Limb-fitting centres need a four-axis pneumatic prosthetic knee for people amputated through the knee. These wearers keep the whole thigh bone, so an ordinary joint hangs too low and shows when they sit. They walk, kneel and are caught in the rain. The leg must be steady in stance and swing straight by itself, without a battery or outside air supply.

The centre makes a laminated socket by hand, fits the knee to it and pays for repairs. Its staff must set bending and straightening resistance separately, with the leg worn, and replace wearing parts. The bearings should need no greasing.

The maker is a small machining shop for orthopaedic parts. It has no casting or moulding machines, may spend €8,000 on tooling for this knee, and has one fitter to assemble it.

| Need | Target or limit |
|---|---|
| Volume | 400 a year |
| Works cost | €650 |
| Wearer | 100 kg; 1,200 N in walking, up to 34 mm ahead of the shin tube's axis |
| Strength | ISO 10328, level P5, 3 million cycles, with its full-flexion test |
| Bend | at least 125° |
| Sitting back on the heel | 100 N m at the knee |
| Mass | 1.05 kg at most |
| Width | 60 mm at most |
| Lower end to socket's end, straight | 215 mm at most |
| Highest pivot to socket's end | 35 mm at most |
| Shin tube | 30 mm outside, 24 mm or more inside |
| Alignment at the socket | 5 mm fore and aft in all; 4° of turn each way |
| Adjustment of the straight position | at least 4° |

---

**What late stance does to four pivots**

I place the shin axis at x = 0, with x rearward. The front links join pivots B (-14.5, 124) and A (1, 166). The rear link joins D (14.5, 122.5) and C (15, 156.5). When straight, the two link lines cross 40 mm above A and 16 mm behind the shin axis. The 1,200 N load line passes about 50 mm ahead of that crossing, so it presses the knee onto its straight stop with 60 N m.

Moments about D give the front pair 1,200 × 48.5 / 27.7 = 2.1 kN of compression. The rear link pulls with 1.1 kN at D. The straight stop, 11.5 mm from C, takes 2.1 kN, and pivot C takes 2.0 kN. These forces size the pivots.

**Fitting two pairs of links into 60 mm**

Putting all the links outside would make service easy. However, A and C are only 16.9 mm apart, and link ends of 9.5 mm radius need 19 mm. The rear pair would need a second layer, about 67 mm across. I therefore put two front links outside and one rear link inside, between the cheeks of both bodies. The links then measure 53.2 mm across.

The front links are 7075 aluminium, 6 mm thick. Each sits on the ends of 10 mm axles, held by flush M6 screws. The rear link is 22 mm wide, of stainless 420, because it also carries the stop's hard contact.

Rolling bearings would turn more freely, but they need grease and seals. Flanged PTFE-lined bronze bushes run dry and cost less. In walking the front ones carry 2,100 / (2 × 10 × 7) = 15 MPa, and those at C about 17 MPa. Their flanges take side load, with 0.08 mm of play a side.

**Little height under a full-length thigh**

The plate's top is 16.5 mm above A, which leaves 18.5 mm below the socket's end. A tilting pyramid and its receiver need more than 20 mm. A low three-pronged anchor, laminated into the socket, adds only 10.8 mm.

The anchor sits on a hexagonal collar in a recess of the plate. The collar slides 3 mm either way. Two pins enter one pair of its six holes, and using the next flat turns the anchor by 5°. One M8 bolt clamps the stack.

**The shin is the air cylinder**

A separate cylinder on its own pivots would feel no side load, but would still need a frame around it. That means more mass and more pieces to pay for. I bore the 41 mm shin body to 30 mm instead. At a 12 bar rating, hoop stress in the 5.5 mm wall is 1.2 × 15 / 5.5 = 3.3 MPa.

The price is side load. A lever on the upper body drives the rod through two bowed plates, which lean when the knee is straight and push sideways with 0.57 of the rod's force. Rod and tail rod run in bushes 44.5 mm apart, so the piston carries only its seal. I allow 500 N at the hardest straightening cushion, about 8 bar on 6.3 cm²; the rod bush then sees 6 MPa. That cushion is an estimate to be tested.

The stroke is 24.5 mm and sweeps 17.3 cm³. An aluminium guide fills the spring so that little dead air remains. I estimate 7 bar in a fast bend with the valve shut.

**Straight again without a motor**

The thigh drives the knee. A 2 mm wire spring pushes the piston up with 52 N when straight, on a 28 mm arm: 1.5 N m. At 60° it gives about 88 N on 11 mm, or 1 N m. Past 120° the arm reverses and the knee stays folded for kneeling.

Two needles set the resistance. Under each is a screw-in brass cartridge with a ball; the balls face opposite ways, so each needle governs one direction. All airways are drilled in a rib behind the barrel, so there are no hoses or cables. A sealed vent screw lets the cylinder reach room pressure once, at fitting.

**Two ends of travel**

At the straight end, the rear link meets a polyurethane buffer in an M12 × 1 screw. The buffer takes 0.48 J over 1.1 mm (half of 0.8 kN/mm × 1.1²). Body weight then closes the gap until the screw's hardened rim lies on the link's hardened anvil: 2.1 kN on 22 mm², about 95 MPa. Turning the screw in by 1.75 turns moves the straight position by 5°. The rim then bears on the anvil's rounded crown along a line, at a much higher pressure that I have still to work out.

At 140° the upper body's slot lands on the back of the rear link. The 100 N m at the knee becomes 150 N m at C. Taken at the silencing pads' 13.5 mm arm, that is 11 kN. The metal carries it; the pads only mute it.

**Holding the shin tube**

The tube enters 27 mm. The cylinder's sump hangs 8 mm into the tube's bore in a 16 mm boss, which saves length. A slit sleeve and a separate ring clamp the tube. The ring's M6 screw lies in a notch of the sleeve, so the ring cannot slide off or turn.

**Four hundred a year from bar**

Die-casting tools for two bodies would exceed €8,000. The bodies, front links and clamp ring are milled from 7075 bar and anodised. The same body in steel would weigh nearly three times as much. Milling asks for inside corners that a cutter can leave; I use R1.5 and R2 blends where the rear lugs take load.

The cylinder bore is honed and hard anodised. It widens upward in two cones, so seals pass the cross holes without touching their edges.

The anchor's thin curved prongs would waste most of a billet, so it is investment cast in stainless 304 by a supplier, with the hub machined. Axles, rods and screws are turned; the axles and rods are hardened and ground. The two bowed plates and the needle keeper are laser-cut. Bushes, seals, balls and standard screws are bought.

**Assembly and repair**

The fitter first fits the valves, spring guide and spring to the shin. The rear link, lever, rod, cylinder head, piston and upper body go together on the bench. This group is lowered in from above, and three cone-point screws lock the cylinder head. The axle at D, the front axles and links, and the clamp ring follow.

With the vent screw and the needles' keeper off, needles and cartridges come out from above with hex keys. Reaching the piston seal means pressing out the axle at D, so that is a bench job.

**Check against the brief**

- Volume: not shown. The processes suit 400 a year, but the shop's machining hours and its one fitter's time per knee must be added up.
- Cost and tooling: not costed. Dry bushes, the shin as cylinder and milling from bar serve them. Piece prices and the anchor's wax tool are needed to compare with €650 and €8,000.
- Walking load: pivot pressures are low on paper, about 17 MPa in bushes that bear 250 MPa at rest, and so is the stop's with its rim flat; its line contact is open. To be tested.
- ISO 10328 P5, main static and cyclic tests: to be tested. The floor corner of the shin's slot is the thinnest fatigue margin; by estimate it uses nearly all the stress I allow. Before release I must calculate the stress at its R1.5 blend, and thicken the cheeks there if the margin is gone.
- ISO 10328 full-flexion test: missed. It asks for about 600 N m by estimate, which this linkage cannot bear. Before release, a padded stop must be added on the shin tube, to meet the back of the socket past 125° and hold the knee short of 140° under full load, and the knee, stop and socket wall must pass this test. The model doesn't have this stop: its height on the tube, its clamp's grip and its pad's stiffness have still to be worked out, with the force that they put on the tube and the socket wall.
- Bend: 140° as drawn; at least 125° with the padded stop, to be checked on the socket.
- Sitting on the heel, 100 N m: to be tested.
- Mass: 940 g by estimate without the padded stop, which may add 110 g at most; to be weighed.
- Width: met, 53.2 mm over the links and 54 mm over the anchor.
- Lower end to socket's end: met, 193 mm.
- Highest pivot to socket's end: met, 27 mm.
- Shin tube: met, with a 30.02 mm bore and a 16 mm boss.
- Alignment: met, 6 mm in all and 5° each way.
- Straight position: met, about 5°.
- Steady in stance: shown for late stance only; where the load line passes the links' crossing at heel strike is not yet calculated.
- Rain: a rod wiper, seals and a drain are drawn, but the anchor bolt and link screws are plated steel; a wetting and corrosion test is open.
- Swing, separate resistance settings and spring life: to be tested. In a step the spring works between about 400 and 690 MPa; I have it shot-peened for more margin.

design.py (build123d, millimetres) builds the pieces and their assembly, and ends with product, the parts list, where each made piece names the folder of its shop programs. Its other words: bodies: what moves as one, the first standing still; joins: how the copies of a body hold; joints: a tree, each at 0 in the pose drawn; holds_by: the pair that keeps a setting, or hand, or load; stops: copies that meet at the end of a range; loops: pins that close a linkage; springs: their two ends; order: each copy with the way it comes from, and how far; show: about six seconds of the product at work; stands: false if it is held, hung or bolted down; mounted: what a wall, door or bench holds; bends: pressed aside as the other moves; part_of: the larger machine; carries: the load of its use; yearly: how many are made in a year; spec: the ratings, loads, sizes and flows of such a product; drives: what moves each axis. Part 1 of 2:

FILE: design.py
"""Four-bar pneumatic knee for knee disarticulation. +x is rearward, the shin axis is z."""
from functools import cache
from math import acos, atan2, cos, degrees, dist, radians, sin, sqrt, tan

from build123d import *


# ---- Linkage in full extension, as (x, z)
A, B = (1, 166), (-14.5, 124)  # front pivots
C, D = (15, 156.5), (14.5, 122.5)  # rear pivots
E = (20, 164)  # pin in the crest lever
F = (3, 134)  # pin in the rod's eye; it stands behind the rod's axis, so that the connecting links press less sideways
FLEXION = 140

# ---- Widths and pivots
HALF = 19.5  # half the width of both bodies
FLANGE_T, END_PLAY = 1, 0.08  # the bearings' flanges take the side load
REAR_HALF = 11
SLOT_HALF = REAR_HALF + FLANGE_T + END_PLAY
FRONT_AXLE_D, FRONT_SEAT_D, FRONT_FLANGE_D, FRONT_BEARING_W = 10, 12, 18, 7  # flanged bush to ISO 3547, in an H7 seat
REAR_AXLE_D, REAR_SEAT_D, REAR_FLANGE_D, REAR_BEARING_W = 8, 10, 15, 7.5  # likewise
AXLE_PLAY, BEARING_PLAY = 0.02, 0.03  # an axle under its size, and a fitted bush over it
CAP_D, CAP_T = 12, 1.6
CAP_BARB = (11.4, -0.9, 0.5)  # diameter, lower flank and width of the groove behind the cap's barb
BEND_R, SEAT_LEAD = 1, 1.2  # a wrapped bush's bend under its flange, and the chamfer of the seat that clears it
AXLE_PRESS, AXLE_GRIP = 0.03, 4  # one end of a rear axle is pressed into its cheek (H7/s6), away from the slot's corner; the other slips, so that the fork isn't pinched
LEAD, FINE_LEAD = 0.3, 0.2  # lead-in chamfers
PRESS, FINE_PRESS = 0.04, 0.02  # interference of pressed pieces, over and under 10 mm
CORE = {3: 2.5, 4: 3.3, 5: 4.2, 6: 5, 8: 6.8}  # tap drills

# ---- Shin body
BARREL_D, SLEEVE_D, SLEEVE_TOP = 41, 34, 22
SLEEVE_BLEND = 1.5  # the leg's bending moment passes this corner
HEAD_FRONT_R, HEAD_REAR_R, HEAD_FOOT, HEAD_FOOT_HALF, HEAD_EDGE = 10, 9.5, 105.5, 6, 0.8
BROW_R = 3  # run-out of the cheeks and the valve rib into the barrel
DIMPLE_DEPTH, DIMPLE_TOP, DIMPLE_FOOT, DIMPLE_R, DIMPLE_CORNER = 1, 129.5, 107.5, 14, 2.2
SLOT_FLOOR, SLOT_BLEND = 113.7, 1.5  # the rear lugs take toe-off at this corner; its blend runs out at the rim of the bushes' flanges
ROOT_BLEND = 2  # under the rear lugs, where they leave the barrel behind the cheeks
TUBE_D, TUBE_DEPTH, TUBE_PLAY = 30, 27, 0.02  # socket for the standard 30 mm prosthetic pylon, in the middle of 30 H8
SLIT_W, SLIT_SAW_D, SLIT_FLOOR = 2.5, 40, -14.5  # the slit runs out above the clamp ring
# The bore widens upward in two cones, so that no seal touches the edge of a cross hole on its way in
BORE_D, BORE_FLOOR, BORE_CONE = 30, 45.5, 60
CUP_SEAT_D, CUP_SEAT_FOOT, ENTRY_D, ENTRY_FOOT = 31, 82.6, 32, 95
WELL_D, WELL_FLOOR = 24.5, 29  # for the spring
SUMP_D, SUMP_SEAT, SUMP_FLOOR = 12, 21.5, 21  # holds the spring guide, and takes the tail rod at the end of its stroke
SUMP_BOSS_D, SUMP_BOSS_FOOT = 16, 19  # it hangs in the pylon's bore, which is 24 or more
HEAD_SCREW_Z, HEAD_SCREW_ANGLES = 104.5, (-60, 60, 180)
HEAD_SCREW_LENGTH, HEAD_SCREW_TIP = 6, 0.4
DRAIN_D, DRAIN_Z = 3.3, 104  # lets water off the cylinder head, behind the inlet stem

# ---- Valve rib; depths run from its top face along its slope
RIB_X, RIB_TOP, RIB_TILT, RIB_BACK, RIB_LENGTH, RIB_HALF, RIB_EDGE = 24.6, 95, 5, 4.3, 50, 12, 2
RIB_FOOT = [(20.6, 39.5), (16.4, 31)]
VALVE_Y = 5.8
GLAND_D, GLAND_DEPTH, GLAND_FLOOR, REAMING = 6, 5.6, 6.1, 0.2  # the needle's seal runs here
VALVE_THREAD_D, VALVE_PITCH, VALVE_THREAD_DEPTH, VALVE_DEPTH = 5, 0.5, 19, 24  # needle and seat share one thread
GALLERY_D, GALLERY_DEPTH, AIRWAY_D, AIRWAY_DEPTH, PORT_D, PORT_DEPTH = 2, 11, 4, 49.5, 2.2, 48
PORT_PLUG_D, PORT_PLUG_LENGTH, PORT_PLUG_SEAT = 2.5, 1.8, 2  # plugs that close the cross-drilled ports
SEAT_TOP, SEAT_THREAD, SEAT_D, SEAT_TIP_D, SEAT_CONE = 11.5, 5, 4.3, 3.7, 60  # screw-in cartridge; its cone seals on the airway's edge
ORIFICE_D, ORIFICE_TOP, CHAMBER_D, CHAMBER_LENGTH, SEAT_RING_H = 1.5, 9, 2.5, 4.5, 2
BALL_D, BALL_LIFT, CHECK_WIRE, CHECK_D, CHECK_COILS, CHECK_FREE = 2, 0.8, 0.15, 2, 6, 3.5
STEM_D, STEM_H, STEM_KEY, STEM_KEY_DEPTH = 4, 12.5, 2, 2
STEM_PITCH, STEM_TAP, STEM_DRILL, STEM_THREAD = 0.5, 5.5, 6.3, 4.8
STEM_GLAND_D, STEM_GLAND_DEPTH, STEM_NOSE_D, STEM_NOSE = 3, 10.4, 2.9, 9.6  # its nose shuts the inlet like a plug, at any depth
STEM_GROOVE = (1.5, -8.8)  # diameter and lower flank, for an O-ring 1.5 x 1
STEM_FLANGE_D, STEM_FLANGE_H = 5.4, 0.8  # the stem's only seat: it clamps the keeper
KEEPER_T, KEEPER_FRONT, KEEPER_REAR, KEEPER_HALF, KEEPER_CORNER = 1, 20.6, 28.4, 10, 1  # a thin plate under the needles' heads stops them at fully open
KEEPER_SLOT, KEEPER_PLAY = 4.2, 0.05
NEEDLE_HEAD_D, NEEDLE_HEAD_H, VALVE_KEY, VALVE_KEY_DEPTH = 5.9, 1.7, 2.5, 1.5
NEEDLE_THREAD_END, NEEDLE_LAND_END, NEEDLE_GROOVE_W, NEEDLE_NECK_D = -10.3, -4.1, 1.3, 3.8
NEEDLE_GROOVE = (4.5, -3.4)  # diameter and lower flank, for an O-ring 4.5 x 1
NEEDLE_TAPER, NEEDLE_TIP_D, NEEDLE_ROOT_D = 3, 1.38, 1.85
NEEDLE_LIFT, NEEDLE_TRAVEL = 0.5, 1.75  # it stands one turn open, and meets the keeper at 3.5 turns
NEEDLE_SPARE = 0.8  # head, land and cone leave it so much travel past shut, for a wide orifice or a deep seat
GASKET_D, GASKET_HOLE_D, GASKET_T, GALLERY_SCREW_LENGTH = 6, 3.2, 1, 4

# ---- Clamp ring
RING_D, RING_FOOT, RING_H, RING_EDGE, RING_PLAY = 43, 3.5, 18, 0.5, 0.06
LUG_TIP, LUG_HALF, CLAMP_X, CLAMP_SEAT, CLAMP_BORE_D, CLAMP_HOLE_D = -27, 15, -19.5, -10.5, 10.5, 6.6
CLAMP_Z = RING_FOOT + RING_H / 2

# ---- Front links
LINK_R, LINK_T, LINK_BOW, LINK_EDGE = 9.5, 6, 4, 1
FLUTE_W, FLUTE_HALF, FLUTE_DEPTH, FLUTE_R = 8, 11, 1.5, 1
LINK_SOCKET, LINK_HOLE_D = 2.5, 6.4
SCREW_HEAD_D, SCREW_RIM, SCREW_LENGTH, SCREW_KEY = 12, 0.3, 12, 4  # DIN 7991 M6
AXLE_THREAD, AXLE_DRILL = 10, 13
LINK_Y = HALF + FLANGE_T + END_PLAY
LINK_LENGTH = dist(A, B)
FRONT_AXLE_LENGTH = 2 * (LINK_Y + LINK_SOCKET)
REAR_AXLE_LENGTH = 2 * (HALF - CAP_T)

# ---- Upper body, from pivot A
PLATE_TOP, PLATE_T, NOSE_X, NOSE_HALF, NOSE_EDGE = 16.5, 5.5, -26.5, 15.5, 1.5
BOSS_A_R, BOSS_C_R, BOSS_BLEND, PLATE_STEP = 11.5, 10, 3, 5
BACK_CREST, BACK_START, BACK_END_ANGLE = 7.5, (10, 13.7), 12
CHIN = [(-42.5, 7.5), (-27.8, -10.6), (-5.5, -23.5)]
CHIN_R, CHIN_END_ANGLE, CHIN_RUN = 12, 234, 9
ANCHOR_X, SHIFT, RECESS_DEPTH, RECESS_PLAY = -19, 3, 1.5, 0.1  # the anchor can be set 3 mm fore or aft
POCKET_FRONT, POCKET_TOP, POCKET_PLAY, POCKET_CORNER = -37, 9, 0.2, 5.5

# ---- Stops, from pivot C
LAND_FOOT, EYE_ROOM, FLOOR_CORNER = 6, 8.7, 3.2  # at full flexion the slot's floor lands flat on the rear link's back
PAD_ARM, PAD_Y, BUFFER_D, BUFFER_H, BUFFER_PROUD, BUFFER_ROOM_D, BUFFER_ROOM_H = 13.5, 7.75, 5, 4, 0.5, 5.8, 1.8  # two buffers mute it
BUFFER_GRIP = 0.2  # a buffer's seat is so much smaller
STOP_ANGLE, STOP_ARM, STOP_FLOOR, STOP_FLOOR_TOP = -23, 11.5, 11, -1  # extension stop
STOP_FACE, SETTLE = 9.3, 5  # the stop screw's rim, and the turn at C under weight until it lies flat on the rear link's anvil
ADJUSTER_D, ADJUSTER_PITCH, ADJUSTER_LENGTH, ADJUSTER_EDGE, ADJUSTER_KEY, ADJUSTER_KEY_DEPTH, KEY_WAY_D = 12, 1, 12, 0.65, 4, 2.6, 7
BUMPER_D, BUMPER_H, BUMPER_ROOM_D, BUMPER_ROOM_H = 7.5, 8.5, 8.5, 5.5  # the buffer in the stop screw, and its room to bulge
BUMPER_PROUD = 1.1  # its travel; 55 Shore D, 0.8 kN a mm
STOP_LOCK, STOP_LOCK_LENGTH, STOP_SLUG_D, STOP_SLUG_LENGTH = 16.5, 6, 3.1, 3  # M4 set screw and slug, behind the front link

# ---- Rear link, from pivot D
EYE_R, BEAK_REACH, BEAK_R = 7.5, 18.5, 0.8
ANVIL_TOP, ANVIL_CROWN = -7.5, 15  # the anvil rolls off toward the eye, and takes the rim there when the screw is set further in
NOTCH = [(-10.4, 17), (-9, 13)]
WINDOW_W, WINDOW_CORNER, WINDOW_FOOT = 9, 3.2, -22  # crest lever and connecting links swing in it
BRIDGE_BACK, BRIDGE_TOP = 4.6, -5.5  # the bridge carries the anvil across the window, under buffer and rim
PASSAGE_ANGLE, PASSAGE_H = 35, 23

# ---- Crest lever and connecting links, from pivot C
CREST_TOP, CREST_CROWN, CREST_REACH, CREST_UNDER, CREST_TIP_R = 20.5, (5.5, 17.3), 14.8, 4.2, 3.2
LEVER_T, LEVER_HUB_R, LEVER_BLEND = 4, 6, 3.2
# Axle C and a short pad at its tip locate the lever; a set screw on its tongue, which stands free in its hole, holds the pad down
TONGUE_ARM, TONGUE_W, TONGUE_REACH, TONGUE_BLEND, LEVER_RELIEF = 14.5, 3.2, 12, 1.6, 0.5
TONGUE_HOLE_D, TONGUE_HOLE_DEPTH, TONGUE_HOLE_LEAD, LEVER_LOCK, LEVER_LOCK_LENGTH = 6, 5, 0.8, 10.5, 5
CON_T, CON_GAP, CON_EYE_R, CON_W, CON_BOW_R, CON_BLEND = 2, 0.1, 4, 5.8, 8.2, 2  # they bow round the back of axle C
PIN_D, PIN_PRESS, PIN_BUSH_D = 4, 0.03, 5.5  # bush to ISO 3547

# ---- Collar and anchor, from the anchor's seat
COLLAR_D, COLLAR_AF, COLLAR_H, COLLAR_EDGE = 39, 35, 5.5, 0.6
PILOT_D, PILOT_H, PILOT_PLAY = 16, 3, 0.06
INDEX_D, INDEX_LENGTH, INDEX_R, INDEX_PLAY, INDEX_STEP = 4, 8, 12, 0.1, 5  # two pins key the anchor; the collar's next flat turns it 5 degrees
HUB_R, HUB_TAPER, HUB_BLEND, DISH_D, DISH_BLEND = 16.5, 10, 2.5, 39, 12
DISH_R, DISH_X, DISH_LOW, PRONG_T, PRONG_EDGE, BELLY_R = 50, -16, 6.8, 2.5, 0.8, 20
SHORT_RISE, SHORT_TIP, SHORT_TIP_R, SHORT_ROOT_R, CROTCH_X, CROTCH_R = 4, (-32, 19), 8, 15, -32, 7
LONG_LEAN, LONG_LENGTH, LONG_W = 19, 75, 24
LONG_HOLES, PRONG_HOLE_D = (24, 52), 5
ANCHOR_LOCK_Z, ANCHOR_LOCK_LENGTH = 4.5, 12
SLUG_D, SLUG_LENGTH, LOCK_THREAD_END = 4.8, 2.5, 4.8  # a brass slug spares the bolt's thread
BOLT_D, BOLT_LENGTH, BOLT_SLOT_W = 8, 25, 8.5
SLIDER_L, SLIDER_W, SLIDER_T = 18, 13, 2.5

# ---- Cylinder, with heights above the shin's lower end
SEAL_GROOVE_W = 2.65  # for O-rings of 2 mm cord
CUP_FOOT, CUP_TOP, CUP_D, SPIGOT_D, CUP_EDGE, CUP_SEAL, CUP_SEAL_D = 87.5, 103.5, 31.8, 30.96, 1, 89.5, 27.7
# Rod and tail rod run in two bushes to ISO 3547, 44.5 apart, which take all the side load; the piston carries only its seal
ROD_D, BUSH_D, TAIL_D, TAIL_BUSH_D, BUSH_H = 10, 12, 8, 10, 8
ROD_WAY_D, ROD_SEAL, ROD_SEAL_D, ROD_SEAL_W = 10.3, 88.8, 13.2, 2.5  # its O-ring is squeezed 15%
WIPER_D, WIPER_H, WIPER_LIP = 16, 3, 1
ROD_SOCKET, ROD_THREAD, ROD_DRILL, ROD_EYE_R, ROD_EYE_FRONT, ROD_EYE_CORNER = 3, 12, 15, 4.3, -5.3, 2
PISTON_TOP, PISTON_H, PISTON_D, PISTON_CROWN, PISTON_SEAL, PISTON_SEAL_D = 85, 14, 29.6, 2.5, -7.7, 26.52  # its O-ring is squeezed 13%
# The tail rod's pilot centres piston and rod, and its M6 thread clamps them
TAIL_PILOT_D, TAIL_PILOT_H, TAIL_STUD, TAIL_FLANGE_D, TAIL_FLANGE_H, TAIL_KEY, TAIL_KEY_DEPTH = 6.5, 5, 13, 11, 1.2, 4, 3
TAIL_RELIEF_D, TAIL_RELIEF_W, TAIL_BLEND, TAIL_THROUGH = 4.7, 1.6, 0.5, 1.5
GUIDE_D, GUIDE_BASE_H, GUIDE_H, GUIDE_PLAY = 18.8, 1, 27, 0.2  # it fills the spring, so that little dead air is left
GUIDE_SPIGOT, GUIDE_PRESS, GUIDE_BORE_D, GUIDE_VENT_D, GUIDE_VENT_Z = 7, 0.03, 8.6, 2, 14
SPRING_D, SPRING_WIRE, SPRING_COILS, SPRING_FREE = 23.6, 2, 8.5, 80  # 52 N straight, 89 N at 65 degrees, 99 N at most; 390 to 690 MPa a step


def polar(r, angle, about=(0, 0)):
    return about[0] + r * cos(radians(angle)), about[1] + r * sin(radians(angle))


def heading(p, q):
    return degrees(atan2(q[1] - p[1], q[0] - p[0]))


def minus(p, q):
    return p[0] - q[0], p[1] - q[1]


def pose(flexion):
    """Turn of the front links and of the rear link (rearward is positive), and the height of the rod's pin."""
    centre = polar(-dist(A, C), heading(A, C) - flexion, D)
    span = dist(B, centre)
    front = heading(B, centre) + degrees(acos((LINK_LENGTH**2 + span**2 - dist(C, D) ** 2) / (2 * LINK_LENGTH * span)))
    rear = heading(D, C) - heading(centre, polar(LINK_LENGTH, front, B))
    pin = polar(dist(C, E), heading(C, E) - flexion, polar(dist(D, C), heading(D, C) - rear, D))
    return heading(B, A) - front, rear, pin[1] - sqrt(dist(E, F) ** 2 - (pin[0] - F[0]) ** 2)


def cone_rise(inner, outer, angle):
    """Length of a cone of that whole angle between two diameters."""
    return (outer - inner) / 2 / tan(radians(angle / 2))


FOLD = FLEXION - pose(FLEXION)[1]  # turn of the upper body on the rear link at full flexion
LAND_ANGLE = heading(C, D) + FOLD - 90  # the way that the floor of the upper body's slot faces
ANVIL_ANGLE = STOP_ANGLE + SETTLE
C_UPPER, C_REAR, E_LEVER, F_LEVER = minus(C, A), minus(C, D), minus(E, C), minus(F, C)
ANCHOR_SEAT = (A[0] + ANCHOR_X, 0, A[1] + PLATE_TOP - RECESS_DEPTH + COLLAR_H)
SEAT_FOOT = -cone_rise(SEAT_TIP_D, AIRWAY_D, SEAT_CONE)
CHAMBER_TOP = SEAT_FOOT + SEAT_RING_H + CHAMBER_LENGTH
BALL_RISE = sqrt(BALL_D**2 - ORIFICE_D**2) / 2  # a ball's centre over its seat
CHECK_FITTED = CHAMBER_LENGTH - BALL_RISE - sqrt(BALL_D**2 - (CHECK_D - 2 * CHECK_WIRE) ** 2) / 2
SPRING_FOOT = WELL_FLOOR + GUIDE_BASE_H
SPRING_FITTED = PISTON_TOP - PISTON_CROWN - SPRING_FOOT
CON_Y = LEVER_T / 2 + CON_GAP
NEEDLE_GAP = KEEPER_T + NEEDLE_LIFT + NEEDLE_SPARE + NEEDLE_HEAD_D / 2 * tan(radians(RIB_TILT))  # from the rib up to the needle's head
UP = (Align.CENTER, Align.CENTER, Align.MIN)


def rib_point(depth, back=0, y=0):
    """A point of the valve rib: depth under its top face, back from the valves' axes."""
    x, z = polar(back, -RIB_TILT, polar(-depth, 90 - RIB_TILT, (RIB_X, RIB_TOP)))
    return Vector(x, y, z)


def ahead(angle, offset, along, pivot=(0, 0)):
    """A point of a face that looks toward the angle: offset ahead of the pivot, and along the face upward."""
    return polar(along, angle + 90, polar(-offset, angle, pivot))


def at(point, y=0):
    return Vector(point[0], y, point[1])


def frame(origin, axis):
    """A place whose z points along the axis."""
    return Location(Plane(origin=origin, z_dir=axis))


def way(angle):
    return at(polar(1, angle))


def facing(angle, offset, pivot):
    """A plane offset ahead of the pivot that looks toward the angle; its y runs upward."""
    return Plane(origin=at(ahead(angle, offset, 0, pivot)), x_dir=Y, z_dir=way(angle))


X, Y, Z = Vector(1, 0, 0), Vector(0, 1, 0), Vector(0, 0, 1)
SIDES = (-1, 1)
RIB_AXIS, STOP_AXIS, LAND_AXIS, LAND_UP = way(90 - RIB_TILT), way(STOP_ANGLE), way(LAND_ANGLE), way(LAND_ANGLE + 90)
GALLERY = rib_point(GALLERY_DEPTH)
INLET = Vector(GALLERY.X, 0, RIB_TOP)
PORTS = [GALLERY, rib_point(PORT_DEPTH, y=-VALVE_Y), rib_point(PORT_DEPTH, y=VALVE_Y)]
HEAD_SCREWS = [Vector(*polar(1, angle)) for angle in HEAD_SCREW_ANGLES]
RIB_BLEND_X = sqrt((BARREL_D / 2 + BROW_R) ** 2 - (RIB_HALF + BROW_R) ** 2)
SLIT_SAW = (SLIT_FLOOR - SLIT_SAW_D / 2, SLEEVE_TOP)  # centre of the slit's run-out


def bore(mouth, outward, d, depth, point=0, lead=0, clear=0):
    """Cuts a hole from its mouth inward, with a drill point of that angle, a lead-in, and clear air before it."""
    tip = d / 2 / tan(radians(point / 2)) if point else 0
    outline = [(0, clear), (0, -depth - tip), (d / 2, -depth), (d / 2, -lead), (d / 2 + lead, 0), (d / 2 + lead, clear)]
    with BuildPart(mode=Mode.PRIVATE) as tool:
        with BuildSketch(Plane.XZ):
            Polygon(*dict.fromkeys(outline), align=None)
        revolve(axis=Axis.Z)
    add(frame(mouth, outward) * tool.part, mode=Mode.SUBTRACT)


def half_section(outline):
    """The half section of a turned piece from its (diameter, z) outline."""
    with BuildSketch(Plane.XZ, mode=Mode.PRIVATE) as section:
        Polygon((0, outline[0][1]), *[(d / 2, z) for d, z in outline], (0, outline[-1][1]), align=None)
    return section.sketch


def chamfered(d, foot, top, edge=LEAD):
    return [(d - 2 * edge, foot), (d, foot + edge), (d, top - edge), (d - 2 * edge, top)]


def groove(inner, outer, foot, width):
    """Cuts a square groove about z."""
    with BuildSketch(Plane.XY.offset(foot), mode=Mode.PRIVATE) as ring:
        Circle(outer / 2)
        Circle(inner / 2, mode=Mode.SUBTRACT)
    extrude(ring.sketch, amount=width, mode=Mode.SUBTRACT)


def tangent(p, rp, q, rq, side):
    """The two ends of the common tangent of two circles; side 1 lies left of the way from p to q."""
    angle = heading(p, q) + side * degrees(acos((rp - rq) / dist(p, q)))
    return polar(rp, angle, p), polar(rq, angle, q)


def corner(sketch, point):
    return sketch.vertices().sort_by_distance((*point, 0))[0]


def key_socket(top, across, depth):
    with BuildSketch(Plane.XY.offset(top), mode=Mode.PRIVATE) as hexagon:
        RegularPolygon(across / 2, 6, major_radius=False)
    extrude(hexagon.sketch, amount=-depth, mode=Mode.SUBTRACT)


def channel(plane, width, foot, top, radius, depth):
    """Cuts a pocket with round corners from the plane outward, between two heights on it."""
    with BuildSketch(plane, mode=Mode.PRIVATE) as outline:
        with Locations((0, (foot + top) / 2)):
            RectangleRounded(width, top - foot, radius)
    extrude(outline.sketch, amount=depth, mode=Mode.SUBTRACT)


def rear_axle_seat(pivot):
    """Cuts the bore of a rear axle through both cheeks, with the seats of its caps."""
    for s in SIDES:
        bore(at(pivot, s * HALF), s * Y, CAP_D, CAP_T)
        bore(at(pivot, s * (HALF - CAP_T)), s * Y, REAR_AXLE_D, HALF - CAP_T, lead=LEAD)


def side_view(sketch, y=0):
    """An (x, z) outline, stood up in the plane at y."""
    return Plane.XZ.offset(-y) * sketch


# ---------------------------------------------------------------- shin
@cache
def head_outline():
    front, rear = (-HEAD_FOOT_HALF, HEAD_FOOT), (HEAD_FOOT_HALF, HEAD_FOOT)
    with BuildSketch(mode=Mode.PRIVATE) as outline:
        Polygon(front, rear, tangent(rear, 0, D, HEAD_REAR_R, -1)[1], *tangent(D, HEAD_REAR_R, B, HEAD_FRONT_R, -1),
                tangent(front, 0, B, HEAD_FRONT_R, 1)[1], align=None)
        with Locations(B):
            Circle(HEAD_FRONT_R)
        with Locations(D):
            Circle(HEAD_REAR_R)
    return outline.sketch


@cache
def dimple_outline():
    """The shallow recess in each cheek, between the two pivot bosses."""
    with BuildSketch(mode=Mode.PRIVATE) as outline:
        with Locations((0, DIMPLE_FOOT + DIMPLE_R)):
            Circle(DIMPLE_R)
        with Locations((0, DIMPLE_TOP + DIMPLE_R)):
            Rectangle(2 * DIMPLE_R, 2 * DIMPLE_R, mode=Mode.SUBTRACT)
        with Locations(B):
            Circle(HEAD_FRONT_R, mode=Mode.SUBTRACT)
        with Locations(D):
            Circle(HEAD_REAR_R, mode=Mode.SUBTRACT)
        fillet(outline.vertices(), DIMPLE_CORNER)
    return outline.sketch


@cache
def rib_outline():
    root, crest = (RIB_X - 10, RIB_TOP), (RIB_X + RIB_BACK / cos(radians(RIB_TILT)), RIB_TOP)
    heel = polar(-RIB_LENGTH, 90 - RIB_TILT, polar(RIB_BACK, -RIB_TILT, (RIB_X, RIB_TOP)))
    with BuildSketch(mode=Mode.PRIVATE) as outline:
        with BuildLine():
            Polyline(RIB_FOOT[1], (root[0], RIB_FOOT[1][1]), root, crest, heel)
            ThreePointArc(heel, *RIB_FOOT)
        make_face()
    return outline.sketch


@cache
def lug_root():
    """The blend between the barrel and the slanted underside of the rear lugs."""
    foot = (HEAD_FOOT_HALF, HEAD_FOOT)
    tip = tangent(foot, 0, D, HEAD_REAR_R, -1)[1]
    with BuildPart(mode=Mode.PRIVATE) as root:
        with BuildSketch(Plane.XY.offset(HEAD_FOOT - BARREL_D)):
            Circle(BARREL_D / 2)
        extrude(amount=2 * BARREL_D)
        with BuildSketch(facing(heading(foot, tip) + 90, 0, foot)):
            Rectangle(2 * BARREL_D, 2 * BARREL_D)
        extrude(amount=BARREL_D)
        fillet(root.edges().filter_by(GeomType.ELLIPSE).sort_by(Axis.Z)[0], ROOT_BLEND)
        with Locations((0, 0, tip[1])):
            Box(BARREL_D, 2 * (HALF - HEAD_EDGE), BARREL_D / 2, align=(Align.MIN, Align.CENTER, Align.MAX), mode=Mode.INTERSECT)
    return root.part


@cache
def shin_skin():
    """Barrel, pivot head and valve rib, before any hole."""
    with BuildPart(mode=Mode.PRIVATE) as head:
        extrude(side_view(head_outline()), amount=HALF, both=True)
        fillet(head.edges().filter_by(Plane.XZ).filter_by(lambda e: (e @ 0.5).Z > HEAD_FOOT + 0.1), HEAD_EDGE)
    with BuildPart(mode=Mode.PRIVATE) as rib:
        extrude(side_view(rib_outline()), amount=RIB_HALF, both=True)
        fillet(rib.edges().filter_by(Axis((0, 0, 0), RIB_AXIS)), RIB_EDGE)
    with BuildPart(mode=Mode.PRIVATE) as blends:
        with BuildSketch():
            for s in SIDES:
                Polygon((0, 0), (RIB_BLEND_X, 0), (RIB_BLEND_X, s * (RIB_HALF + BROW_R)), align=None)
                with Locations((RIB_BLEND_X, s * (RIB_HALF + BROW_R))):
                    Circle(BROW_R, mode=Mode.SUBTRACT)
        extrude(amount=RIB_TOP, dir=Z)
        extrude(side_view(rib_outline()), amount=HALF, both=True, mode=Mode.INTERSECT)
    with BuildPart(mode=Mode.PRIVATE) as skin:
        revolve(half_section([(SLEEVE_D - 1, 0), (SLEEVE_D, 0.5), (SLEEVE_D, SLEEVE_TOP), (BARREL_D, SLEEVE_TOP), (BARREL_D, D[1])]), axis=Axis.Z)
        fillet(skin.edges().filter_by_position(Axis.Z, SLEEVE_TOP - 0.01, SLEEVE_TOP + 0.01).filter_by(GeomType.CIRCLE).sort_by(SortBy.RADIUS)[0], SLEEVE_BLEND)
        with BuildSketch(Plane.YZ):
            with Locations(*[(s * (HALF + BARREL_D / 4), HEAD_FOOT - BROW_R + BARREL_D / 2) for s in (-1, 1)]):
                RectangleRounded(BARREL_D / 2, BARREL_D, BROW_R)
        extrude(amount=BARREL_D, both=True, mode=Mode.SUBTRACT)
        add(head.part)
        add(lug_root())
        add(rib.part)
        add(blends.part)
    return skin.part


@cache
def make_shin_body():
    with BuildPart() as shin:
        add(shin_skin())
        for s in (-1, 1):
            extrude(side_view(dimple_outline(), s * HALF), amount=DIMPLE_DEPTH, dir=-s * Y, mode=Mode.SUBTRACT)
        # slot for the rear link
        channel(Plane.YZ, 2 * SLOT_HALF, SLOT_FLOOR, SLOT_FLOOR + BARREL_D, SLOT_BLEND, BARREL_D)
        # tube socket from below; spring well, cylinder and the seat of its head from above
        bore((0, 0, 0), -Z, TUBE_D + TUBE_PLAY, SUMP_BOSS_FOOT, lead=0.5)
        groove(SUMP_BOSS_D, TUBE_D + TUBE_PLAY, SUMP_BOSS_FOOT, TUBE_DEPTH - SUMP_BOSS_FOOT)
        for d, foot, point in ((WELL_D, WELL_FLOOR, 0), (BORE_D, BORE_FLOOR, 0), (CUP_SEAT_D, CUP_SEAT_FOOT, BORE_CONE), (ENTRY_D, ENTRY_FOOT, BORE_CONE)):
            bore(Z * A[1], Z, d, A[1] - foot, point=point)
        bore(Z * WELL_FLOOR, Z, SUMP_D, WELL_FLOOR - SUMP_SEAT, lead=LEAD)
        bore(Z * WELL_FLOOR, Z, SUMP_D - REAMING, WELL_FLOOR - SUMP_FLOOR)
        # clamp slit, and the notch by which the clamp screw keys the ring
        with BuildSketch(Plane.XZ):
            SlotCenterPoint((SLIT_SAW[0], 0), SLIT_SAW, SLIT_SAW_D)
        extrude(amount=SLIT_W / 2, both=True, mode=Mode.SUBTRACT)
        bore((CLAMP_X, -HALF, CLAMP_Z), -Y, CLAMP_HOLE_D, 2 * HALF)
        # pivots
        for s in SIDES:
            bore(at(B, s * HALF), s * Y, FRONT_SEAT_D, HALF, lead=SEAT_LEAD)
        rear_axle_seat(D)
        # set screws and drain of the cylinder head
        for outward in HEAD_SCREWS:
            bore(outward * BARREL_D / 2 + Z * HEAD_SCREW_Z, outward, 4, BARREL_D / 4)
        bore((BARREL_D / 2, 0, DRAIN_Z), X, DRAIN_D, BARREL_D / 4)
        # the two valves
        for s in SIDES:
            mouth = rib_point(0, y=s * VALVE_Y)
            bore(mouth, RIB_AXIS, GLAND_D, GLAND_DEPTH, lead=LEAD, clear=1)
            bore(mouth, RIB_AXIS, GLAND_D - REAMING, GLAND_FLOOR)
            bore(mouth, RIB_AXIS, VALVE_THREAD_D, VALVE_THREAD_DEPTH)
            bore(mouth, RIB_AXIS, VALVE_THREAD_D - VALVE_PITCH, VALVE_DEPTH)
            bore(mouth, RIB_AXIS, AIRWAY_D, AIRWAY_DEPTH)
        # the inlet
        bore(INLET, Z, STEM_D, STEM_TAP)
        bore(INLET, Z, STEM_D - STEM_PITCH, STEM_DRILL, point=118)
        bore(INLET, Z, STEM_GLAND_D, STEM_GLAND_DEPTH)
        bore(INLET, Z, STEM_GLAND_D - REAMING, RIB_TOP - GALLERY.Z, point=140)
        # cross gallery and ports
        bore(GALLERY + Y * RIB_HALF, Y, GALLERY_D, RIB_HALF + VALVE_Y)
        bore(GALLERY + Y * RIB_HALF, Y, 3, RIB_HALF - VALVE_Y)
        for port in PORTS:
            bore(port + X * RIB_BACK, X, PORT_D, port.X + RIB_BACK - BORE_D / 4, clear=1)
            bore(port + X * RIB_BACK, X, PORT_PLUG_D, PORT_PLUG_SEAT, clear=1)
    return shin.part


@cache
def ring_outline():
    near, far = (LUG_TIP, -LUG_HALF), (LUG_TIP, LUG_HALF)
    with BuildSketch(mode=Mode.PRIVATE) as outline:
        Circle(RING_D / 2)
        Polygon(near, tangent(near, 0, (0, 0), RING_D / 2, -1)[1], tangent(far, 0, (0, 0), RING_D / 2, 1)[1], far, align=None)
    return outline.sketch


@cache
def make_clamp_ring():
    with BuildPart() as ring:
        extrude(ring_outline(), amount=RING_H / 2, both=True)
        chamfer(ring.edges().filter_by(Plane.XY).filter_by(lambda e: (e @ 0.5).X > LUG_TIP + 1), RING_EDGE)
        # round nose of the lug
        with BuildSketch(Plane.XZ):
            with Locations((LUG_TIP, 0)):
                Rectangle(RING_H, 2 * RING_H)
            with Locations((LUG_TIP + RING_H / 2, 0)):
                Circle(RING_H / 2, mode=Mode.SUBTRACT)
        extrude(amount=RING_D, both=True, mode=Mode.SUBTRACT)
        for s, lead in ((-1, LEAD), (1, SLEEVE_BLEND)):
            bore(s * Z * RING_H / 2, s * Z, SLEEVE_D + RING_PLAY, RING_H / 2, lead=lead)
        with Locations((LUG_TIP, 0, 0)):
            Box(RING_D, SLIT_W, 2 * RING_H, mode=Mode.SUBTRACT)
        seat = Vector(CLAMP_X, CLAMP_SEAT, 0)
        bore(seat - Y * HALF, -Y, CLAMP_BORE_D, HALF)
        bore(seat, -Y, CLAMP_HOLE_D, -CLAMP_SEAT)
        bore(seat, -Y, 6, RING_D)
    return ring.part


# ---------------------------------------------------------------- links
LINK_ARC_R = (LINK_LENGTH**2 / 4 + LINK_BOW**2) / (2 * LINK_BOW)


@cache
def bowed_slot(half, width):
    """A slot along the front link's curved centre line, with its end centres at x = -half and half."""
    rise = LINK_BOW - LINK_ARC_R + sqrt(LINK_ARC_R**2 - half**2)
    with BuildSketch(mode=Mode.PRIVATE) as outline:
        SlotArc(Edge.make_three_point_arc((-half, rise), (0, LINK_BOW), (half, rise)), width)
    return outline.sketch


@cache
def make_front_link():
    with BuildPart() as link:
        extrude(bowed_slot(LINK_LENGTH / 2, 2 * LINK_R), amount=LINK_T, dir=Z)
        fillet(link.edges().group_by(Axis.Z)[-1], LINK_EDGE)
        extrude(Plane.XY.offset(LINK_T) * bowed_slot(FLUTE_HALF, FLUTE_W), amount=FLUTE_DEPTH, dir=-Z, mode=Mode.SUBTRACT)
        fillet(link.edges().filter_by_position(Axis.Z, LINK_T - FLUTE_DEPTH - 0.01, LINK_T - FLUTE_DEPTH + 0.01), FLUTE_R)
        for x in (-LINK_LENGTH / 2, LINK_LENGTH / 2):
            with Locations((x, 0, LINK_T)):
                CounterSinkHole(LINK_HOLE_D / 2, SCREW_HEAD_D / 2 + SCREW_RIM, counter_sink_angle=90)
            bore((x, 0, 0), -Z, FRONT_AXLE_D, LINK_SOCKET, lead=LEAD)
    return link.part


@cache
def rear_outline():
    crown, beak = (ahead(ANVIL_ANGLE, STOP_FACE, along, C_REAR) for along in (ANVIL_TOP, -BEAK_REACH))
    shoulder = tangent(crown, 0, C_REAR, EYE_R, 1)[1]
    chin = tangent(NOTCH[1], 0, (0, 0), EYE_R, -1)[1]
    with BuildSketch(mode=Mode.PRIVATE) as outline:
        with BuildLine():
            Polyline(NOTCH[1], chin, *tangent((0, 0), EYE_R, C_REAR, EYE_R, -1), shoulder, crown, beak)
            ThreePointArc(beak, *NOTCH)
        make_face()
        with Locations((0, 0), C_REAR):
            Circle(EYE_R)
        fillet(corner(outline, beak), BEAK_R)
        fillet(corner(outline, crown), ANVIL_CROWN)
    return outline.sketch


@cache
def make_rear_link():
    with BuildPart() as link:
        extrude(side_view(rear_outline()), amount=REAR_HALF, both=True)
        for s in SIDES:
            for pivot in ((0, 0), C_REAR):
                bore(at(pivot, s * REAR_HALF), s * Y, REAR_SEAT_D, REAR_HALF, lead=SEAT_LEAD)
        # window behind and above the bridge, and the passage of the connecting links
        channel(facing(STOP_ANGLE, BRIDGE_BACK, C_REAR), WINDOW_W, WINDOW_FOOT, 2 * EYE_R, WINDOW_CORNER, 4 * EYE_R)
        channel(facing(STOP_ANGLE, 2 * EYE_R, C_REAR), WINDOW_W, BRIDGE_TOP, 2 * EYE_R, WINDOW_CORNER, 2 * EYE_R)
        channel(facing(PASSAGE_ANGLE, 2 * EYE_R, (0, 0)), WINDOW_W, 0, PASSAGE_H, WINDOW_CORNER, 4 * EYE_R)
    return link.part


@cache
def lever_outline():
    """The crest that shows behind the upper body; the pad above its tongue lies on the floor of that body's slot."""
    lower, upper = TONGUE_ARM - TONGUE_W / 2, TONGUE_ARM + TONGUE_W / 2
    heel, *tongue, pad, top = (ahead(LAND_ANGLE, *p) for p in ((EYE_R - LEVER_RELIEF, lower), (TONGUE_REACH, lower), (TONGUE_REACH, upper), (EYE_R, upper), (EYE_R, CREST_TOP)))
    root, tip = ahead(STOP_ANGLE + FOLD, CREST_UNDER, 0), ahead(STOP_ANGLE + FOLD, CREST_UNDER, -CREST_REACH)
    with BuildSketch(mode=Mode.PRIVATE) as outline:
        with BuildLine():
            Polyline(tip, root, tangent(heel, 0, (0, 0), LEVER_HUB_R, -1)[1], heel, *tongue, pad, top)
            ThreePointArc(top, CREST_CROWN, tip)
        make_face()
        Circle(LEVER_HUB_R)
        fillet(corner(outline, tip), CREST_TIP_R)
        fillet([corner(outline, p) for p in (heel, pad)], TONGUE_BLEND)
        fillet([corner(outline, p) for p in tongue], LEAD)
        fillet(corner(outline, polar(LEVER_HUB_R, heading(root, tip) - 45)), LEVER_BLEND)
    return outline.sketch


@cache
def make_crest_lever():
    with BuildPart() as lever:
        extrude(lever_outline(), amount=LEVER_T / 2, both=True)
        for centre, d in (((0, 0), REAR_AXLE_D), (E_LEVER, PIN_BUSH_D)):
            for s in SIDES:
                bore((*centre, s * LEVER_T / 2), s * Z, d, LEVER_T / 2, lead=LEAD)
    return lever.part


@cache
def con_outline():
    """From the lever's pin round the back of axle C, and straight on to the rod's pin."""
    start, end = tangent(E_LEVER, 0, (0, 0), CON_BOW_R, 1)[1], tangent((0, 0), CON_BOW_R, F_LEVER, 0, 1)[0]
    with BuildSketch(mode=Mode.PRIVATE) as outline:
        with BuildLine(mode=Mode.PRIVATE) as middle:
            Line(E_LEVER, start)
            RadiusArc(start, end, CON_BOW_R)
            Line(end, F_LEVER)
        SlotArc(middle.wire(), CON_W)
        with Locations(E_LEVER, F_LEVER):
            Circle(CON_EYE_R)
        fillet(outline.vertices().filter_by(lambda v: any(abs(dist((v.X, v.Y), p) - CON_EYE_R) < 1e-4 and abs(v.Y - p[1]) > 1e-4 for p in (E_LEVER, F_LEVER))), CON_BLEND)
    return outline.sketch


@cache
def make_connecting_link():
    with BuildPart() as link:
        extrude(con_outline(), amount=CON_T, dir=Z)
        for centre in (E_LEVER, F_LEVER):
            bore((*centre, CON_T), Z, PIN_D - PIN_PRESS, CON_T, lead=LEAD)
    return link.part


# ---------------------------------------------------------------- upper body
@cache
def upper_outline():
    front = NOSE_X - HALF - 1
    back_end, chin_end = polar(BOSS_C_R, BACK_END_ANGLE, C_UPPER), polar(BOSS_C_R, CHIN_END_ANGLE, C_UPPER)
    with BuildSketch(mode=Mode.PRIVATE) as outline:
        with BuildLine():
            Polyline(BACK_START, (BACK_CREST, PLATE_TOP), (front, PLATE_TOP), (front, CHIN[0][1]), CHIN[0])
            ThreePointArc(*CHIN)
            Line(CHIN[2], chin_end)
            ThreePointArc(chin_end, polar(BOSS_C_R, -60, C_UPPER), back_end)
            TangentArc(back_end, BACK_START, tangent=polar(1, BACK_END_ANGLE + 90))
        make_face()
        fillet(corner(outline, CHIN[2]), CHIN_R)
        fillet(corner(outline, BACK_START), 2 * BOSS_BLEND)
    return outline.sketch


@cache
def boss_outline():
    """What stands at full width: the plate and the bosses of both pivots."""
    front, under = NOSE_X - HALF - 2, PLATE_TOP - PLATE_T
    with BuildSketch(mode=Mode.PRIVATE) as outline:
        Polygon((front, under), (-BOSS_A_R, under), (-BOSS_A_R, 0), (PLATE_STEP, 0), (PLATE_STEP, PLATE_TOP + 4), (front, PLATE_TOP + 4), align=None)
        Circle(BOSS_A_R)
        with Locations(C_UPPER):
            Circle(BOSS_C_R)
        corners = [(-BOSS_A_R, under), (PLATE_STEP, under), polar(BOSS_A_R, 0), polar(BOSS_A_R, -70)]
        fillet([corner(outline, p) for p in corners], BOSS_BLEND + 0.5)
    return outline.sketch


@cache
def nose_plan(half):
    with BuildSketch(mode=Mode.PRIVATE) as plan:
        with Locations((NOSE_X, 0)):
            Circle(half)
            Rectangle(4 * HALF, 2 * half, align=(Align.MIN, Align.CENTER))
    return plan.sketch


@cache
def recess_outline():
    with BuildSketch(mode=Mode.PRIVATE) as outline:
        with Locations((ANCHOR_X, 0)):
            SlotCenterToCenter(2 * SHIFT, COLLAR_D + 4 * RECESS_PLAY)
            Rectangle(2 * COLLAR_D, COLLAR_AF + 2 * RECESS_PLAY, mode=Mode.INTERSECT)
        fillet(outline.vertices(), POCKET_CORNER)
    return outline.sketch


@cache
def pocket_outline():
    rear = ANCHOR_X + SHIFT + SLIDER_W / 2 + POCKET_PLAY
    with BuildSketch(mode=Mode.PRIVATE) as outline:
        with Locations(((POCKET_FRONT + rear) / 2, 0)):
            RectangleRounded(rear - POCKET_FRONT, SLIDER_L + 2 * POCKET_PLAY, POCKET_CORNER)
    return outline.sketch


@cache
def chin_outline():
    """The edge that is rounded along the chin; it runs out just ahead of the rear boss."""
    bend = polar(CHIN_RUN, heading(CHIN[2], polar(BOSS_C_R, CHIN_END_ANGLE, C_UPPER)), CHIN[2])
    end = polar(CHIN_R, -25, bend)
    with BuildSketch(mode=Mode.PRIVATE) as outline:
        with BuildLine():
            ThreePointArc(*CHIN)
            Polyline(CHIN[2], bend, end, (end[0], PLATE_TOP), (CHIN[0][0], PLATE_TOP), CHIN[0])
        make_face()
        fillet(corner(outline, CHIN[2]), CHIN_R)
        fillet(corner(outline, bend), BOSS_BLEND)
    return outline.sketch


def on_nose(edge):
    return all(abs(Vector(min(p.X - NOSE_X, 0), p.Y).length - NOSE_HALF) < 1e-3 for p in (edge @ 0.3, edge @ 0.7))


@cache
def upper_skin():
    with BuildPart(mode=Mode.PRIVATE) as chin:
        extrude(nose_plan(NOSE_HALF), amount=2 * HALF, both=True)
        extrude(side_view(chin_outline()), amount=2 * HALF, both=True, mode=Mode.INTERSECT)
        square = chin.part
        fillet(chin.edges().filter_by(on_nose).filter_by(lambda e: (e @ 0.5).Z < PLATE_TOP - 1 and abs((e % 0.5).Z) < 0.99), NOSE_EDGE)
    with BuildPart(mode=Mode.PRIVATE) as skin:
        extrude(side_view(boss_outline()), amount=HALF, both=True)
        extrude(nose_plan(HALF), amount=2 * HALF, both=True, mode=Mode.INTERSECT)
        extrude(nose_plan(NOSE_HALF), amount=2 * HALF, both=True)
        roots = skin.edges().filter_by(on_nose).filter_by(lambda e: abs((e @ 0.5).Z) < PLATE_TOP + 3.9 and (e @ 0.5).X < 2 * HALF and abs((e @ 0.5).X - NOSE_X) > 1e-4)
        fillet(roots, BOSS_BLEND)
        extrude(side_view(upper_outline()), amount=2 * HALF, both=True, mode=Mode.INTERSECT)
        add(square - chin.part, mode=Mode.SUBTRACT)
    return skin.part


@cache
def make_upper_body():
    with BuildPart() as body:
        add(upper_skin())
        # slot for the rear link: the land of the flexion stop, room for the eyes, and room for the beak
        channel(facing(LAND_ANGLE, EYE_R, C_UPPER), 2 * SLOT_HALF, -2 * HALF, 2 * HALF, FLOOR_CORNER, 2 * HALF)
        channel(facing(LAND_ANGLE, EYE_ROOM, C_UPPER), 2 * SLOT_HALF, -2 * HALF, LAND_FOOT, FLOOR_CORNER, HALF)
        channel(facing(STOP_ANGLE, STOP_FLOOR, C_UPPER), 2 * SLOT_HALF, -2 * HALF, STOP_FLOOR_TOP, FLOOR_CORNER, HALF)
        for s in SIDES:
            mouth = at(ahead(LAND_ANGLE, EYE_R, PAD_ARM, C_UPPER), s * PAD_Y)
            bore(mouth, LAND_AXIS, BUFFER_ROOM_D, BUFFER_ROOM_H)
            bore(mouth, LAND_AXIS, BUFFER_D - BUFFER_GRIP, BUFFER_H - BUFFER_PROUD)
        # hole for the crest lever's tongue, and the thread of its set screw
        bore(at(ahead(LAND_ANGLE, EYE_R, TONGUE_ARM, C_UPPER)), LAND_AXIS, TONGUE_HOLE_D, TONGUE_HOLE_DEPTH, lead=TONGUE_HOLE_LEAD)
        bore(at(ahead(LAND_ANGLE, LEVER_LOCK, CREST_TOP, C_UPPER)), LAND_UP, 3, CREST_TOP - TONGUE_ARM, clear=3)
        # thread of the stop screw, the way for its key through the nose, and its lock
        mouth = at(ahead(STOP_ANGLE, STOP_FLOOR, -STOP_ARM, C_UPPER))
        bore(mouth, STOP_AXIS, ADJUSTER_D, HALF)
        bore(mouth, STOP_AXIS, KEY_WAY_D, 3 * HALF)
        mouth = at(ahead(STOP_ANGLE, STOP_LOCK, -STOP_ARM, C_UPPER), HALF)
        bore(mouth, Y, CORE[4], HALF)
        bore(mouth, Y, 4, HALF - ADJUSTER_D / 2 - STOP_SLUG_LENGTH / 2)
        # recess for the collar, slot and pocket for the anchor bolt
        extrude(Plane.XY.offset(PLATE_TOP) * recess_outline(), amount=RECESS_DEPTH, dir=-Z, mode=Mode.SUBTRACT)
        extrude(Plane.XY.offset(POCKET_TOP) * pocket_outline(), amount=2 * HALF, dir=-Z, mode=Mode.SUBTRACT)
        with BuildSketch(Plane.XY.offset(POCKET_TOP)):
            with Locations((ANCHOR_X, 0)):
                SlotCenterToCenter(2 * SHIFT, BOLT_SLOT_W)
        extrude(amount=PLATE_TOP, mode=Mode.SUBTRACT)
        # pivots
        for s in (-1, 1):
            bore(s * Y * HALF, s * Y, FRONT_SEAT_D, HALF, lead=SEAT_LEAD)
        rear_axle_seat(C_UPPER)
    return body.part


# ---------------------------------------------------------------- anchor
DISH_CENTRE = (DISH_X, DISH_LOW + DISH_R)
PRONG_ROOT = polar(DISH_R, -LONG_LEAN, DISH_CENTRE)
PRONG_PLANE = Plane(origin=at(PRONG_ROOT), x_dir=at(polar(1, 90 - LONG_LEAN)), z_dir=at(polar(-1, -LONG_LEAN)))

@cache
def dish_side(under, reach=0):
    """All that lies above the anchor's upper face (0), its underside (1) or a layer between, seen from the side."""
    r = DISH_R + PRONG_T * under
    low, root = polar(r, -90 - SHORT_RISE, DISH_CENTRE), polar(r, -LONG_LEAN, DISH_CENTRE)
    front, tip = polar(-DISH_R - reach, -SHORT_RISE, low), polar(LONG_LENGTH + 5 + reach, 90 - LONG_LEAN, root)
    with BuildSketch(mode=Mode.PRIVATE) as side:
        with BuildLine():
            Polyline(root, tip, (front[0], tip[1]), front, low)
            if under:
                flat, slope = polar(r, -90, DISH_CENTRE), polar(r, -45, DISH_CENTRE)
                belly = (slope[0] - slope[1] + flat[1], flat[1])
                RadiusArc(low, flat, -r)
                Polyline(flat, belly, slope)
                RadiusArc(slope, root, -r)
            else:
                RadiusArc(low, root, -r)
        make_face()
        if under:
            fillet(corner(side, belly), BELLY_R)
    return side.sketch


@cache
def anchor_blank():
    """Dish, prongs and hub, as cast."""
    with BuildPart(mode=Mode.PRIVATE) as anchor:
        with BuildSketch() as plan:
            Circle(DISH_D / 2)
            Rectangle(LONG_LENGTH, LONG_W, align=(Align.MIN, Align.CENTER))
            crotch = (CROTCH_X, 0)
            for s in (-1, 1):
                tip = (SHORT_TIP[0], s * SHORT_TIP[1])
                Polygon((0, 0), *tangent((0, 0), SHORT_ROOT_R, tip, SHORT_TIP_R, -s), *tangent(tip, SHORT_TIP_R, crotch, -CROTCH_R, -s), crotch, align=None)
                with Locations(tip):
                    Circle(SHORT_TIP_R)
            with Locations(crotch):
                Circle(CROTCH_R, mode=Mode.SUBTRACT)
            fillet(plan.vertices().filter_by(lambda v: abs(Vector(v).length - DISH_D / 2) < 1e-4), DISH_BLEND)
        extrude(amount=2 * LONG_LENGTH)
        extrude(side_view(dish_side(1)), amount=DISH_D, both=True, mode=Mode.INTERSECT)
        extrude(side_view(dish_side(0, 5)), amount=DISH_D, both=True, mode=Mode.SUBTRACT)
        # round tip of the long prong
        with BuildSketch(PRONG_PLANE):
            with Locations((LONG_LENGTH - LONG_W / 2, 0)):
                Rectangle(LONG_LENGTH, 2 * LONG_W, align=(Align.MIN, Align.CENTER))
                Circle(LONG_W / 2, mode=Mode.SUBTRACT)
        extrude(amount=2 * PRONG_T, both=True, mode=Mode.SUBTRACT)
        rim = anchor.edges()
        for across in (Axis.Y, Axis.Z, Axis((0, 0, 0), PRONG_PLANE.z_dir)):
            rim = rim.filter_by(across, reverse=True)
        fillet(rim, PRONG_EDGE)
        with BuildPart():
            Cone(HUB_R, HUB_R + DISH_D / 2 * tan(radians(HUB_TAPER)), DISH_D / 2, rotation=(0, 0, 180), align=UP)
            extrude(side_view(dish_side(0.5, 5)), amount=DISH_D, both=True, mode=Mode.SUBTRACT)
        hub = anchor.faces().filter_by(GeomType.CONE)[0]
        fillet(hub.edges().filter_by(lambda e: e.geom_type != GeomType.LINE and (e @ 0.5).Z > 1), HUB_BLEND)
    return anchor.part


PRONG_HOLES = [(PRONG_PLANE.from_local_coords((x, 0, 0)), PRONG_PLANE.z_dir) for x in LONG_HOLES]
PRONG_HOLES += [(Vector(SHORT_TIP[0], s * SHORT_TIP[1], DISH_LOW + 1.1), Z) for s in (-1, 1)]


@cache
def make_anchor():
    with BuildPart() as anchor:
        add(anchor_blank())
        revolve(half_section(chamfered(PILOT_D - PILOT_PLAY, -PILOT_H, 1)), axis=Axis.Z)
        bore(-Z * PILOT_H, -Z, BOLT_D, DISH_D / 2)
        bore(Vector(DISH_D / 2, 0, ANCHOR_LOCK_Z), X, CORE[6], DISH_D / 2)
        bore(Vector(DISH_D / 2, 0, ANCHOR_LOCK_Z), X, 6, DISH_D / 2 - LOCK_THREAD_END)
        for s in SIDES:
            bore(s * Y * INDEX_R, -Z, INDEX_D - FINE_PRESS, INDEX_LENGTH / 2 + 1, point=140, lead=LEAD)
        for mouth, outward in PRONG_HOLES:  # the laminate keys through these
            bore(mouth, outward, PRONG_HOLE_D, 2 * PRONG_T, clear=1)
    return anchor.part


INDEX_HOLES = [polar(s * INDEX_R, 90 + k * (60 + INDEX_STEP)) for k in (-1, 0, 1) for s in SIDES]


@cache
def make_collar():
    with BuildPart() as collar:
        revolve(half_section(chamfered(COLLAR_D, -COLLAR_H, 0, COLLAR_EDGE)), axis=Axis.Z)
        with BuildSketch():
            RegularPolygon(COLLAR_AF / 2, 6, major_radius=False)
        extrude(amount=-COLLAR_H, mode=Mode.INTERSECT)
        bore((0, 0, 0), Z, PILOT_D, COLLAR_H, lead=LEAD)
        for centre in INDEX_HOLES:
            bore((*centre, 0), Z, INDEX_D + INDEX_PLAY, COLLAR_H, lead=LEAD)
    return collar.part


@cache
def make_slide_washer():
    with BuildPart() as washer:
        with BuildSketch():
            SlotOverall(SLIDER_L, SLIDER_W, rotation=90)
            Circle(BOLT_SLOT_W / 2, mode=Mode.SUBTRACT)
        extrude(amount=SLIDER_T)
    return washer.part


# ---------------------------------------------------------------- turned pieces: (diameter, z) outlines from the foot up
FRONT_AXLE = chamfered(FRONT_AXLE_D - AXLE_PLAY, -FRONT_AXLE_LENGTH / 2, FRONT_AXLE_LENGTH / 2)
AXLE_STEP = REAR_AXLE_LENGTH / 2 - AXLE_GRIP
REAR_AXLE = [*chamfered(REAR_AXLE_D - AXLE_PLAY, -REAR_AXLE_LENGTH / 2, 0)[:2], (REAR_AXLE_D - AXLE_PLAY, AXLE_STEP - LEAD), (REAR_AXLE_D + AXLE_PRESS, AXLE_STEP),
             *chamfered(REAR_AXLE_D + AXLE_PRESS, 0, REAR_AXLE_LENGTH / 2)[2:]]
AXLE_CAP = [(CAP_D - 0.6, -CAP_T), (CAP_D + 2 * PRESS, -CAP_T + 0.4), (CAP_D + 2 * PRESS, 0)]
BUFFER = [*chamfered(BUFFER_D, 0, BUFFER_H)[:2], (BUFFER_D, BUFFER_H)]
BUMPER = [*chamfered(BUMPER_D, 0, BUMPER_H)[:2], (BUMPER_D, BUMPER_H)]
ADJUSTER = chamfered(ADJUSTER_D, -ADJUSTER_LENGTH, 0, ADJUSTER_EDGE)
LINK_PIN = chamfered(PIN_D, -CON_Y - CON_T, CON_Y + CON_T, FINE_LEAD)
SLUG = chamfered(SLUG_D, 0, SLUG_LENGTH, FINE_LEAD)
STOP_SLUG = chamfered(STOP_SLUG_D, 0, STOP_SLUG_LENGTH, FINE_LEAD)
PORT_PLUG = chamfered(PORT_PLUG_D + FINE_PRESS, 0, PORT_PLUG_LENGTH, FINE_LEAD)
VALVE_SEAT = [(SEAT_TIP_D, SEAT_FOOT), (SEAT_D, cone_rise(AIRWAY_D, SEAT_D, SEAT_CONE)), *chamfered(VALVE_THREAD_D, SEAT_TOP - SEAT_THREAD, SEAT_TOP, (VALVE_THREAD_D - SEAT_D) / 2)]
SEAT_RING = chamfered(CHAMBER_D + FINE_PRESS, 0, SEAT_RING_H, 0.1)
STEM_RELIEF = (STEM_D - 0.8, KEEPER_T - NEEDLE_GROOVE_W)
INLET_STEM = [*chamfered(STEM_NOSE_D, -STEM_NOSE, 0, FINE_LEAD)[:2], *chamfered(STEM_D, -STEM_THREAD, 0, (STEM_D - STEM_NOSE_D) / 2)[:2], (STEM_D, KEEPER_T),
              (STEM_FLANGE_D, KEEPER_T), (STEM_FLANGE_D, KEEPER_T + STEM_FLANGE_H), (STEM_D, KEEPER_T + STEM_FLANGE_H), *chamfered(STEM_D, 0, STEM_H, 0.1)[2:]]
CUP = [(d, z - CUP_TOP) for d, z in (*chamfered(SPIGOT_D, CUP_FOOT, 0, 0.5)[:2], *[(d, ENTRY_FOOT - cone_rise(d, ENTRY_D, BORE_CONE)) for d in (SPIGOT_D, CUP_D)],
                                     *chamfered(CUP_D, 0, CUP_TOP, CUP_EDGE)[2:])]
ROD_FOOT = PISTON_TOP - F[1]
ROD = [(ROD_D - AXLE_PLAY - 2 * LEAD, ROD_FOOT), (ROD_D - AXLE_PLAY, ROD_FOOT + 1), (ROD_D - AXLE_PLAY, -CON_EYE_R)]
TAIL_BUSH_FOOT = WELL_FLOOR + GUIDE_H - BUSH_H
TAIL_FOOT = TAIL_BUSH_FOOT - TAIL_THROUGH - PISTON_TOP + PISTON_CROWN
TAIL = [(TAIL_D - 1.2, TAIL_FOOT), (TAIL_D - AXLE_PLAY, TAIL_FOOT + 1), (TAIL_D - AXLE_PLAY, -TAIL_FLANGE_H), (TAIL_FLANGE_D, -TAIL_FLANGE_H), (TAIL_FLANGE_D, 0),
        (TAIL_PILOT_D - AXLE_PLAY, 0), (TAIL_PILOT_D - AXLE_PLAY, TAIL_PILOT_H - 0.5), (6, TAIL_PILOT_H), *chamfered(6, 0, TAIL_STUD, 0.65)[2:]]
PISTON = chamfered(PISTON_D, -PISTON_H, 0)
GUIDE = [*chamfered(SUMP_D + GUIDE_PRESS, -GUIDE_SPIGOT, 0)[:2], (SUMP_D + GUIDE_PRESS, 0), (WELL_D - GUIDE_PLAY, 0), (WELL_D - GUIDE_PLAY, GUIDE_BASE_H), (GUIDE_D, GUIDE_BASE_H),
         *chamfered(GUIDE_D, 0, GUIDE_H, 1)[2:]]
NEEDLE_SHUT = ORIFICE_TOP - VALVE_DEPTH + NEEDLE_LIFT  # where the taper is as wide as the orifice
NEEDLE = [*[(d, NEEDLE_SHUT + cone_rise(ORIFICE_D, d, 2 * NEEDLE_TAPER)) for d in (NEEDLE_TIP_D, NEEDLE_ROOT_D)], *chamfered(VALVE_THREAD_D, NEEDLE_THREAD_END, 0, 0.35)[:2],
          (VALVE_THREAD_D, NEEDLE_LAND_END), *chamfered(NEEDLE_HEAD_D, NEEDLE_LAND_END, 0, FINE_LEAD)[:2]]
NEEDLE_CROWN = [(NEEDLE_HEAD_D, NEEDLE_GAP + NEEDLE_HEAD_H - 1.2), (NEEDLE_HEAD_D - 2.4, NEEDLE_GAP + NEEDLE_HEAD_H)]
NEEDLE_RELIEF = (VALVE_THREAD_D - 0.8, NEEDLE_LAND_END - NEEDLE_GROOVE_W)
NEEDLE_SHOULDER = NEEDLE_LIFT - NEEDLE_TRAVEL - sqrt(NEEDLE_HEAD_D**2 - KEEPER_SLOT**2) / 2 * tan(radians(RIB_TILT))  # it rises against the keeper
KEY_PLAY, CHIP_ROOM = 0.02, 0.6  # of a broached key socket


def broached_socket(top, across, depth, point=118):
    bore(Z * top, Z, across, depth + CHIP_ROOM, point=point)
    key_socket(top, across + KEY_PLAY, depth)


@cache
def make_front_axle():
    with BuildPart() as axle:
        revolve(half_section(FRONT_AXLE), axis=Axis.Z)
        for s in (-1, 1):
            bore(s * Z * FRONT_AXLE_LENGTH / 2, s * Z, CORE[6], AXLE_DRILL, point=118)
            bore(s * Z * FRONT_AXLE_LENGTH / 2, s * Z, 6, AXLE_THREAD)
    return axle.part


@cache
def make_rear_axle():
    with BuildPart() as axle:
        revolve(half_section(REAR_AXLE), axis=Axis.Z)
    return axle.part


@cache
def make_axle_cap():
    with BuildPart() as cap:
        revolve(half_section(AXLE_CAP), axis=Axis.Z)
        groove(CAP_BARB[0], 2 * CAP_D, *CAP_BARB[1:])
    return cap.part


def flat_ring(inner, outer, height):
    with BuildPart() as ring:
        with BuildSketch():
            Circle(outer / 2)
            Circle(inner / 2, mode=Mode.SUBTRACT)
        extrude(amount=height)
    return ring.part


def make_gallery_gasket():
    return flat_ring(GASKET_HOLE_D, GASKET_D, GASKET_T)


def make_extension_spring():
    return flat_ring(SPRING_D - 2 * SPRING_WIRE, SPRING_D, SPRING_FITTED)


def make_check_spring():
    return flat_ring(CHECK_D - 2 * CHECK_WIRE, CHECK_D, CHECK_FITTED)


@cache
def make_link_pin():
    with BuildPart() as pin:
        revolve(half_section(LINK_PIN), axis=Axis.Z)
    return pin.part
